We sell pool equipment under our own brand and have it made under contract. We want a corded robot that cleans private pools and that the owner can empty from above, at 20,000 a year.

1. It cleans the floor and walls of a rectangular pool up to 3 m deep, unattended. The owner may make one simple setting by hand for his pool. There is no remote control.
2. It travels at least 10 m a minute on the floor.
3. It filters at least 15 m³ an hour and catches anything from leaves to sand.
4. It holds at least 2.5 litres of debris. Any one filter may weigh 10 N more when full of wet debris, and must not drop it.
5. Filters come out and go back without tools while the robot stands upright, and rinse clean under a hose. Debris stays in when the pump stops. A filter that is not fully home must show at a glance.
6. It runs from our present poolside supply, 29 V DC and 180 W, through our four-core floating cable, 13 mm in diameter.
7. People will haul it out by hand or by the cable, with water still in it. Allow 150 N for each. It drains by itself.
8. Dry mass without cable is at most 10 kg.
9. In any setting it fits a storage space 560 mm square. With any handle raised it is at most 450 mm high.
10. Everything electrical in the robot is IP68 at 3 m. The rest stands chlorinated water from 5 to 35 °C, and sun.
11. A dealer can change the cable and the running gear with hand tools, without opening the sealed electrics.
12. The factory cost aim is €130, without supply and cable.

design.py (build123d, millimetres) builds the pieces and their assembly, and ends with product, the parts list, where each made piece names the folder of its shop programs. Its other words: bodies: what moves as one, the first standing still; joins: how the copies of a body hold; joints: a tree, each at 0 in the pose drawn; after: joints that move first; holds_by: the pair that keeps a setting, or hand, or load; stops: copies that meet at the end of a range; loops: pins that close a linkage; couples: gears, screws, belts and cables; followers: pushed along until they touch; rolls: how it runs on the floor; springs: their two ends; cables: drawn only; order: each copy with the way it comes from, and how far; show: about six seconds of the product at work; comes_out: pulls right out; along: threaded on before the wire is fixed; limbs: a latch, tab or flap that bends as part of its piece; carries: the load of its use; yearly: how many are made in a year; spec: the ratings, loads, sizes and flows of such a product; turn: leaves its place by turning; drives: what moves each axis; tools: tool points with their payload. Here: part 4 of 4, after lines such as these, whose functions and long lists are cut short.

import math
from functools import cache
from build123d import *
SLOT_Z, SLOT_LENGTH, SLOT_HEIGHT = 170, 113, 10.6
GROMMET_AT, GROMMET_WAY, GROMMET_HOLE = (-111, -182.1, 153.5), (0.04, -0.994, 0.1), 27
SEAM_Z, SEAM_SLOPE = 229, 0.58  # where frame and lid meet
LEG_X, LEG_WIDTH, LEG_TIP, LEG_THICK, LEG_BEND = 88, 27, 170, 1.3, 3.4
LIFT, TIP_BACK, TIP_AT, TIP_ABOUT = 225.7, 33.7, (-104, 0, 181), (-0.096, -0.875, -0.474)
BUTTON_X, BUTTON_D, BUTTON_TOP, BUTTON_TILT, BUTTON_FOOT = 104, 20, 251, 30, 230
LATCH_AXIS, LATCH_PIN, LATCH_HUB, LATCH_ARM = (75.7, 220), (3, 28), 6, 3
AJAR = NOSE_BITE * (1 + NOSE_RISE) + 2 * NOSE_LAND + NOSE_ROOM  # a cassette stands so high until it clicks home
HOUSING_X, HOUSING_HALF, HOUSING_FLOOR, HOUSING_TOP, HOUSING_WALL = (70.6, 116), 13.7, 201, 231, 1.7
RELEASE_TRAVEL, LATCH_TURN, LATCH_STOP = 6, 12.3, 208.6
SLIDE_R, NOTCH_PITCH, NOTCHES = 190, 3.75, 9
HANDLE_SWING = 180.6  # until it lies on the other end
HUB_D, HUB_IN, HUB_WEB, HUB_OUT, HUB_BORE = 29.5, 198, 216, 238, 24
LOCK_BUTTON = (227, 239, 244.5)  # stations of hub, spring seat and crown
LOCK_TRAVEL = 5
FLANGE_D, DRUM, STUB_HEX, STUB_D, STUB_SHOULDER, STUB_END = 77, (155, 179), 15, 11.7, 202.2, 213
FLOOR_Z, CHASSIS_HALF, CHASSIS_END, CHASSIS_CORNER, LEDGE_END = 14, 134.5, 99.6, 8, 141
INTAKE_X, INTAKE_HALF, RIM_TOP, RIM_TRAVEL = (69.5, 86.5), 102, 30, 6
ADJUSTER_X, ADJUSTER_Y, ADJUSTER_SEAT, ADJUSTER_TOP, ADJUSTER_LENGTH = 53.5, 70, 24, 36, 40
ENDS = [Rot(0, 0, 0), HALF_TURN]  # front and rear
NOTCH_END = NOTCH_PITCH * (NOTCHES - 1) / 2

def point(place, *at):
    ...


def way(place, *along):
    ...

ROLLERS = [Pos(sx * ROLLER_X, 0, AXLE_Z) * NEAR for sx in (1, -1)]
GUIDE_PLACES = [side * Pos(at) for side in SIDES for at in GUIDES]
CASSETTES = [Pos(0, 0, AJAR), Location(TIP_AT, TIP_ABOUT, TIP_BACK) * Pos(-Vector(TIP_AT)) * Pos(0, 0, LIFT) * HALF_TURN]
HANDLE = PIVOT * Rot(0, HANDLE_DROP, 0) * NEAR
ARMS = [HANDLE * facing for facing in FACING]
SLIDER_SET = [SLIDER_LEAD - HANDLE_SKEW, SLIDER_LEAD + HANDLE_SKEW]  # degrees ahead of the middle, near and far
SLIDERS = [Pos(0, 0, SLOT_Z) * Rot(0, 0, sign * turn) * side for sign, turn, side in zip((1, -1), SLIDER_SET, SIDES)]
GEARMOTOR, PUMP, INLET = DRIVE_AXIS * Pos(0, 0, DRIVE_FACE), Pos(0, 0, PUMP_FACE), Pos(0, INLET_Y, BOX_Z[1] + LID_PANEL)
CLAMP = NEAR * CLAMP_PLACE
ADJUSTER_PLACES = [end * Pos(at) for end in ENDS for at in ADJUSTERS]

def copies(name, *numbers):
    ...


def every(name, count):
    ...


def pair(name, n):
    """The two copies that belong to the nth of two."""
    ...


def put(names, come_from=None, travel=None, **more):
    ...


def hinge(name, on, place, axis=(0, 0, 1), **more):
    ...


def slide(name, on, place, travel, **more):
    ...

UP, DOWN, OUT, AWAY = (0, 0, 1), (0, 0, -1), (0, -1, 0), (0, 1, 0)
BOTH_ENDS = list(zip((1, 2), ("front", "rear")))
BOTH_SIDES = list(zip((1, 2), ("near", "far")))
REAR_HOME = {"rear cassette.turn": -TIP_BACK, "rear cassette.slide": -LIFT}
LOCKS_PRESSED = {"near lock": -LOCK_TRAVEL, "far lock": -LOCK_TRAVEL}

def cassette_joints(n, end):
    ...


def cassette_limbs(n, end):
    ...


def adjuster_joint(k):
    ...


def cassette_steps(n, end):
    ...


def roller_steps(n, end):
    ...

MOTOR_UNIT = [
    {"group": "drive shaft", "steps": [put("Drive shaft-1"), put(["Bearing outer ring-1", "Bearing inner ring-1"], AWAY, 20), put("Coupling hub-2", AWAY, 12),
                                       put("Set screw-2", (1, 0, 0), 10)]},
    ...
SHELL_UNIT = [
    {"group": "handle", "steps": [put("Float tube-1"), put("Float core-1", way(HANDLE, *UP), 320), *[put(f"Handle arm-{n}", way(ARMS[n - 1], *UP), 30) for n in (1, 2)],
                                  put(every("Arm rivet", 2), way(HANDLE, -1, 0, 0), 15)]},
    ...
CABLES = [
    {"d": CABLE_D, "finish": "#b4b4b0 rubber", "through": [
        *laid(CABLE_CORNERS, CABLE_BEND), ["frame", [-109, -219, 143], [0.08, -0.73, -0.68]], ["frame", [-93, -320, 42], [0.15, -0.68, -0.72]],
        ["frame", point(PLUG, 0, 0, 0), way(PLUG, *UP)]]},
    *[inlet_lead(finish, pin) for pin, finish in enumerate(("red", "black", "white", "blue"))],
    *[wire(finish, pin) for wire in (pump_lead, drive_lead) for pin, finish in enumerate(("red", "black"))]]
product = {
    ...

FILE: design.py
    "bodies": {
        "frame": ["Chassis-1"],
        "pump": ["Pump shaft-1", "Slinger-1", "Propeller-1", "Propeller screw-1"],
        "drive": ["Gearmotor shaft-1", *every("Coupling hub", 2), "Coupling spider-1", "Drive shaft-1", *every("Set screw", 2), "Cross pin-1", "Drive pulley-1", "Bearing inner ring-1"],
        **{f"{end} roller": [f"{name}-{n}" for name in ("Roller tube", "Brush", "Roller pulley", "Pulley cheek", "Wheel flange")] + pair("Track wheel", n)
           + copies("Wheel screw", *range(4 * n - 3, 4 * n + 1)) for n, end in BOTH_ENDS},
        **{f"guide {n}": [f"Guide roller-{n}"] for n in (1, 2, 3, 4)},
        **{f"{end} cassette": [f"{name}-{n}" for name in ("Cassette", "Inner mesh", "Outer mesh")] for n, end in BOTH_ENDS},
        **{f"{end} lid": [f"{name}-{n}" for name in ("Lid", "Latch housing", "Latch pin", "Latch spring")] + pair("Housing screw", n) for n, end in BOTH_ENDS},
        **{f"{end} door": [f"Door-{n}", f"Intake flap-{n}", *pair("Door pin", n)] for n, end in BOTH_ENDS},
        **{f"{end} {body}": [f"{name}-{n}"] for n, end in BOTH_ENDS for body, name in (("release", "Release button"), ("latch", "Latch"), ("rim", "Intake rim"))},
        **{f"adjuster {k}": [f"Adjuster-{k}", f"Adjuster nut-{k}"] for k in (1, 2, 3, 4)},
        **{f"{side} slider": [f"Slider-{n}"] for n, side in BOTH_SIDES},
        **{f"{side} lock": [f"Lock pin-{n}", f"Lock button-{n}"] for n, side in BOTH_SIDES},
        "handle": ["Float tube-1", "Float core-1", *every("Handle arm", 2), *every("Arm rivet", 2), *every("Lock spring", 2)]},
    "joins": [
        ["Grommet-1", "Shell-1", "snap"], ["Rating plate-1", "Shell-1", "glue"], ["Float core-1", "Float tube-1", "press"],
        ["Bearing outer ring-1", "Drive cap-1", "press"], ["Bearing inner ring-1", "Drive shaft-1", "press"], ["Cross pin-1", "Drive shaft-1", "press"],
        *[[f"{shaft} seal-{n}", f"{shaft} cap-1", "press"] for shaft in ("Drive", "Pump") for n in (1, 2)], ["Slinger-1", "Pump shaft-1", "press"],
        ["Drive bush-1", "Side plate-1", "press"], *[[pin, "Board-1", "solder"] for pin in every("Probe pin", 2)],
        *[[f"Roller bush-{n}", f"Side plate-{2 - n % 2}", "press"] for n in (1, 2, 3, 4)],
        *[[f"Track wheel-{n}", f"Roller tube-{(n + 1) // 2}", "press"] for n in (1, 2, 3, 4)],
        *[[f"{cap}-{n}", wheel, "press"] for n in (1, 2) for cap, wheel in zip(("Pulley cheek", "Wheel flange"), pair("Track wheel", n))],
        # a blind rivet is swollen by its mandrel, from the head's side
        *[[f"Arm rivet-{n}", held, "stake"] for n in (1, 2) for held in (f"Handle arm-{n}", "Float tube-1")],
        *[[trim, "Shell-1", "press"] for trim in every("Trim float", 2)],  # pushed on to its bosses, and kept there by screws and washers
        *[[flap, "Chassis-1", "snap"] for flap in every("Drain flap", 4)],
        *[[pin, f"Door-{n}", "press"] for n in (1, 2) for pin in pair("Door pin", n)],
        *[[f"{a}-{n}", f"{b}-{n}", how] for n in (1, 2) for a, b, how in (
            ("Brush", "Roller tube", "press"), ("Cassette", "Inner mesh", "overmould"), ("Cassette", "Outer mesh", "overmould"),
            ("Intake flap", "Door", "press"), ("Latch pin", "Latch housing", "press"))]],
    "joints": [
        hinge("pump", "frame", PUMP),
        hinge("drive", "frame", GEARMOTOR, DOWN),
        *[hinge(f"{end} roller", "frame", ROLLERS[n - 1], DOWN) for n, end in BOTH_ENDS],
        *[hinge(f"guide {n}", "frame", place * Pos(0, 0, sum(DRUM) / 2)) for n, place in enumerate(GUIDE_PLACES, 1)],
        slide("front cassette", "frame", CASSETTES[0] * Pos(LEG_X, 0, SEAM_Z), [-AJAR, 290], comes_out=True, holds_by="hand", after={"front release": -RELEASE_TRAVEL}),
        {"name": "rear cassette", "type": "turn-slide", "on": "frame", "moves": "rear cassette", "at": list(TIP_AT), "axis": list(UP), "about": list(TIP_ABOUT),
         "range": {"slide": [-LIFT, 0], "turn": [-TIP_BACK, 0]}, "comes_out": True, "holds_by": "hand", "after": {"rear cassette.turn": -TIP_BACK, "rear release": -RELEASE_TRAVEL}},
        *[joint for n, end in BOTH_ENDS for joint in cassette_joints(n, end)],
        *[slide(f"{end} rim", "frame", ENDS[n - 1] * Pos(sum(INTAKE_X) / 2, 0, FLOOR_Z), [-RIM_TRAVEL, 0]) for n, end in BOTH_ENDS],
        *[adjuster_joint(k) for k in (1, 2, 3, 4)],
        *[hinge(f"{side} slider", "frame", Pos(0, 0, SLOT_Z), (0, 0, 3 - 2 * n), range=[-NOTCH_END - SLIDER_SET[n - 1], NOTCH_END - SLIDER_SET[n - 1]],
                after={**LOCKS_PRESSED, "handle.turn": 40}, holds_by=[f"Lock pin-{n}", f"Lock bracket-{n}"]) for n, side in BOTH_SIDES],
        # the handle swings freely on its two pins, which stand askew in the sliders' flared bores; in the water its float raises it
        {**hinge("handle", "near slider", SLIDERS[0] * Pos(0, 0, SLIDE_R)), "type": "ball", "axis": way(HANDLE, *UP),
         "range": {"tilt": [-16, 16], "lean": [-16, 16], "turn": [0, HANDLE_SWING]}, "holds_by": "hand", "after": REAR_HOME},
        *[slide(f"{side} lock", "handle", ARMS[n - 1] * Pos(0, 0, HUB_WEB), [-LOCK_TRAVEL, 0]) for n, side in BOTH_SIDES]],
    "stops": [{"joint": "handle.turn", "at": 0, "between": ["Handle arm-1", "Shell-1"]}, {"joint": "handle.turn", "at": HANDLE_SWING, "between": ["Handle arm-2", "Shell-1"]},
              *[{"joint": f"{end} latch", "at": LATCH_TURN, "between": [f"Latch-{n}", f"Latch housing-{n}"]} for n, end in BOTH_ENDS]],
    "loops": [{"between": ["far lock", "far slider"], "type": "slot", "at": point(SLIDERS[1], 0, 0, SLIDE_R), "axis": list(UP), "along": way(HANDLE, *UP)}],
    "couples": [
        *[{"follows": f"{end} roller", "drive": "drive", "between": [f"Roller pulley-{n}", "Drive pulley-1"], "belt": f"Belt-{n}"} for n, end in BOTH_ENDS],
        *[{"follows": f"guide {n}", "drive": "front roller", "between": [f"Guide roller-{n}", f"Track wheel-{(n + 1) // 2}"], "belt": f"Track-{(n + 1) // 2}"} for n in (1, 2, 3, 4)]],
    "followers": [
        *[{"joint": f"{end} latch", "between": [f"Latch-{n}", f"Release button-{n}"], "toward": -1} for n, end in BOTH_ENDS],
        *[{"joint": f"{end} rim", "between": [f"Intake rim-{n}", f"Adjuster-{2 * n - 1}"], "toward": -1} for n, end in BOTH_ENDS]],
    "limbs": [limb for n, end in BOTH_ENDS for limb in cassette_limbs(n, end)],
    "springs": [
        *[{"copy": f"Latch spring-{n}", "from": [f"{end} lid", point(CASSETTES[n - 1], BUTTON_X, 0, HOUSING_FLOOR + 2)],
           "to": [f"{end} latch", point(CASSETTES[n - 1], BUTTON_X, 0, LATCH_AXIS[1] - 2)]} for n, end in BOTH_ENDS],
        *[{"copy": f"Rim spring-{k}", "from": ["frame", point(place, 0, 0, ADJUSTER_SEAT)], "to": ["front rim" if k < 3 else "rear rim", point(place, 0, 0, FLOOR_Z)]}
          for k, place in enumerate(ADJUSTER_PLACES, 1)],
        *[{"copy": f"Lock spring-{n}", "from": ["handle", point(ARMS[n - 1], 0, 0, HUB_WEB)], "to": [f"{side} lock", point(ARMS[n - 1], 0, 0, LOCK_BUTTON[1])]} for n, side in BOTH_SIDES]],
    # the tracks bear on the floor too, and run at 0.26 m/s; the brushes scrub a quarter faster
    "rolls": {"along": [1, 0, 0], "wheels": [["front roller", "Brush-1"], ["rear roller", "Brush-2"]], "driven_by": "front roller"},
    "drives": [{"joint": "drive", "by": ["Gearbox-1", "Gearmotor shaft-1"], "rated": 2.7, "peak": 3.4, "speed": 660},
               {"joint": "pump", "by": ["Pump motor-1", "Pump shaft-1"], "rated": 0.3, "peak": 0.42, "speed": 16800}],
    "tools": [{"on": "Cassette-1", "at": point(CASSETTES[0], LEG_X, 0, 100), "payload_kg": 0.5}],
    "cables": CABLES,
    "order": [
        put("Chassis-1"), put(copies("Drain flap", 1, 2), OUT, 10), put(copies("Drain flap", 3, 4), AWAY, 10),
        put(every("Rim spring", 4), DOWN, 15), put(every("Intake rim", 2), DOWN, 20), put(every("Adjuster", 4), DOWN, 45), put(every("Adjuster nut", 4), UP, 15),
        *MOTOR_UNIT, put("@motor unit", path=[[0, 72.5, 0], [0, 0, 240]]), put(every("Foot screw", 4), DOWN, 60), put("Cross pin-1", (1, 0, 0), 15),
        *[step for n, end in BOTH_ENDS for step in roller_steps(n, end)],
        put(copies("Guide roller", 1, 2), OUT, 45), put(copies("Guide roller", 3, 4), AWAY, 45), put("Track-1", OUT, 60), put("Track-2", AWAY, 60),
        put(every("Wheel flange", 2), AWAY, 35), put(every("Roller pulley", 2), OUT, 35), put("Drive pulley-1", OUT, 45),
        put(every("Belt", 2), in_place="wound"),  # they are endless, and are laid over the open ends of the pulleys
        put(every("Pulley cheek", 2), OUT, 15),
        {"group": "near plate", "steps": [put("Side plate-1"), put(["Roller bush-1", "Roller bush-3", "Drive bush-1"], AWAY, 20)]}, put("@near plate", OUT, 70),
        {"group": "far plate", "steps": [put("Side plate-2"), put(["Roller bush-2", "Roller bush-4"], OUT, 20)]}, put("@far plate", AWAY, 70),
        put(copies("Plate screw", 1, 2, 3, 4), OUT, 62), put(copies("Plate screw", 5, 6, 7, 8), AWAY, 62),
        put("Inner plug-1", UP, 15), put("Cable clamp-1", OUT, 20), put(every("Clamp screw", 3), OUT, 20),
        *SHELL_UNIT, put("@shell", UP, 200), put(every("Shell screw", 8), UP, 20), put("Grommet-1", GROMMET_WAY, 12), put("Grille-1", UP, 20), put(every("Grille screw", 2), UP, 15),
        *[step for n, end in BOTH_ENDS for step in cassette_steps(n, end)], put("@front cassette", UP, 260), put("@rear cassette", UP, 40), put("Plug-1", UP, 40)],
    "show": [
        {"move": {"rear cassette.turn": -TIP_BACK, "rear release": -RELEASE_TRAVEL, "front release": -RELEASE_TRAVEL}, "seconds": 0.7},
        {"move": {"rear cassette.slide": -LIFT, "front cassette": -AJAR}, "seconds": 0.9},
        {"move": {"rear release": 0, "front release": 0, "handle.turn": 100}, "seconds": 0.9},
        {"move": {"drive": 540, "pump": 3600, "front flap": 60, "rear flap": 60}, "seconds": 1.8, "steady": True},
        {"move": {"drive": 0, "pump": 7200}, "seconds": 1.8, "steady": True}],
    "carries": [{"on": ["Door-1"], "newtons": 10}],  # a cassette full of wet debris
    "spec": {"grams": 8500,
             "volts": 29, "watts": 180,  # what the supply gives; the robot takes about 75
             "ip": 68,  # the motor unit; all the rest is flooded
             "loads": [{"on": "Float tube-1", "newtons": 150, "way": way(HANDLE, 1, 0, 0)},  # lifted out of the pool by its handle, full of water
                       {"on": "Cable clamp-1", "newtons": 150, "way": way(CLAMP, -1, 0, 0)}]}}  # or by its cable
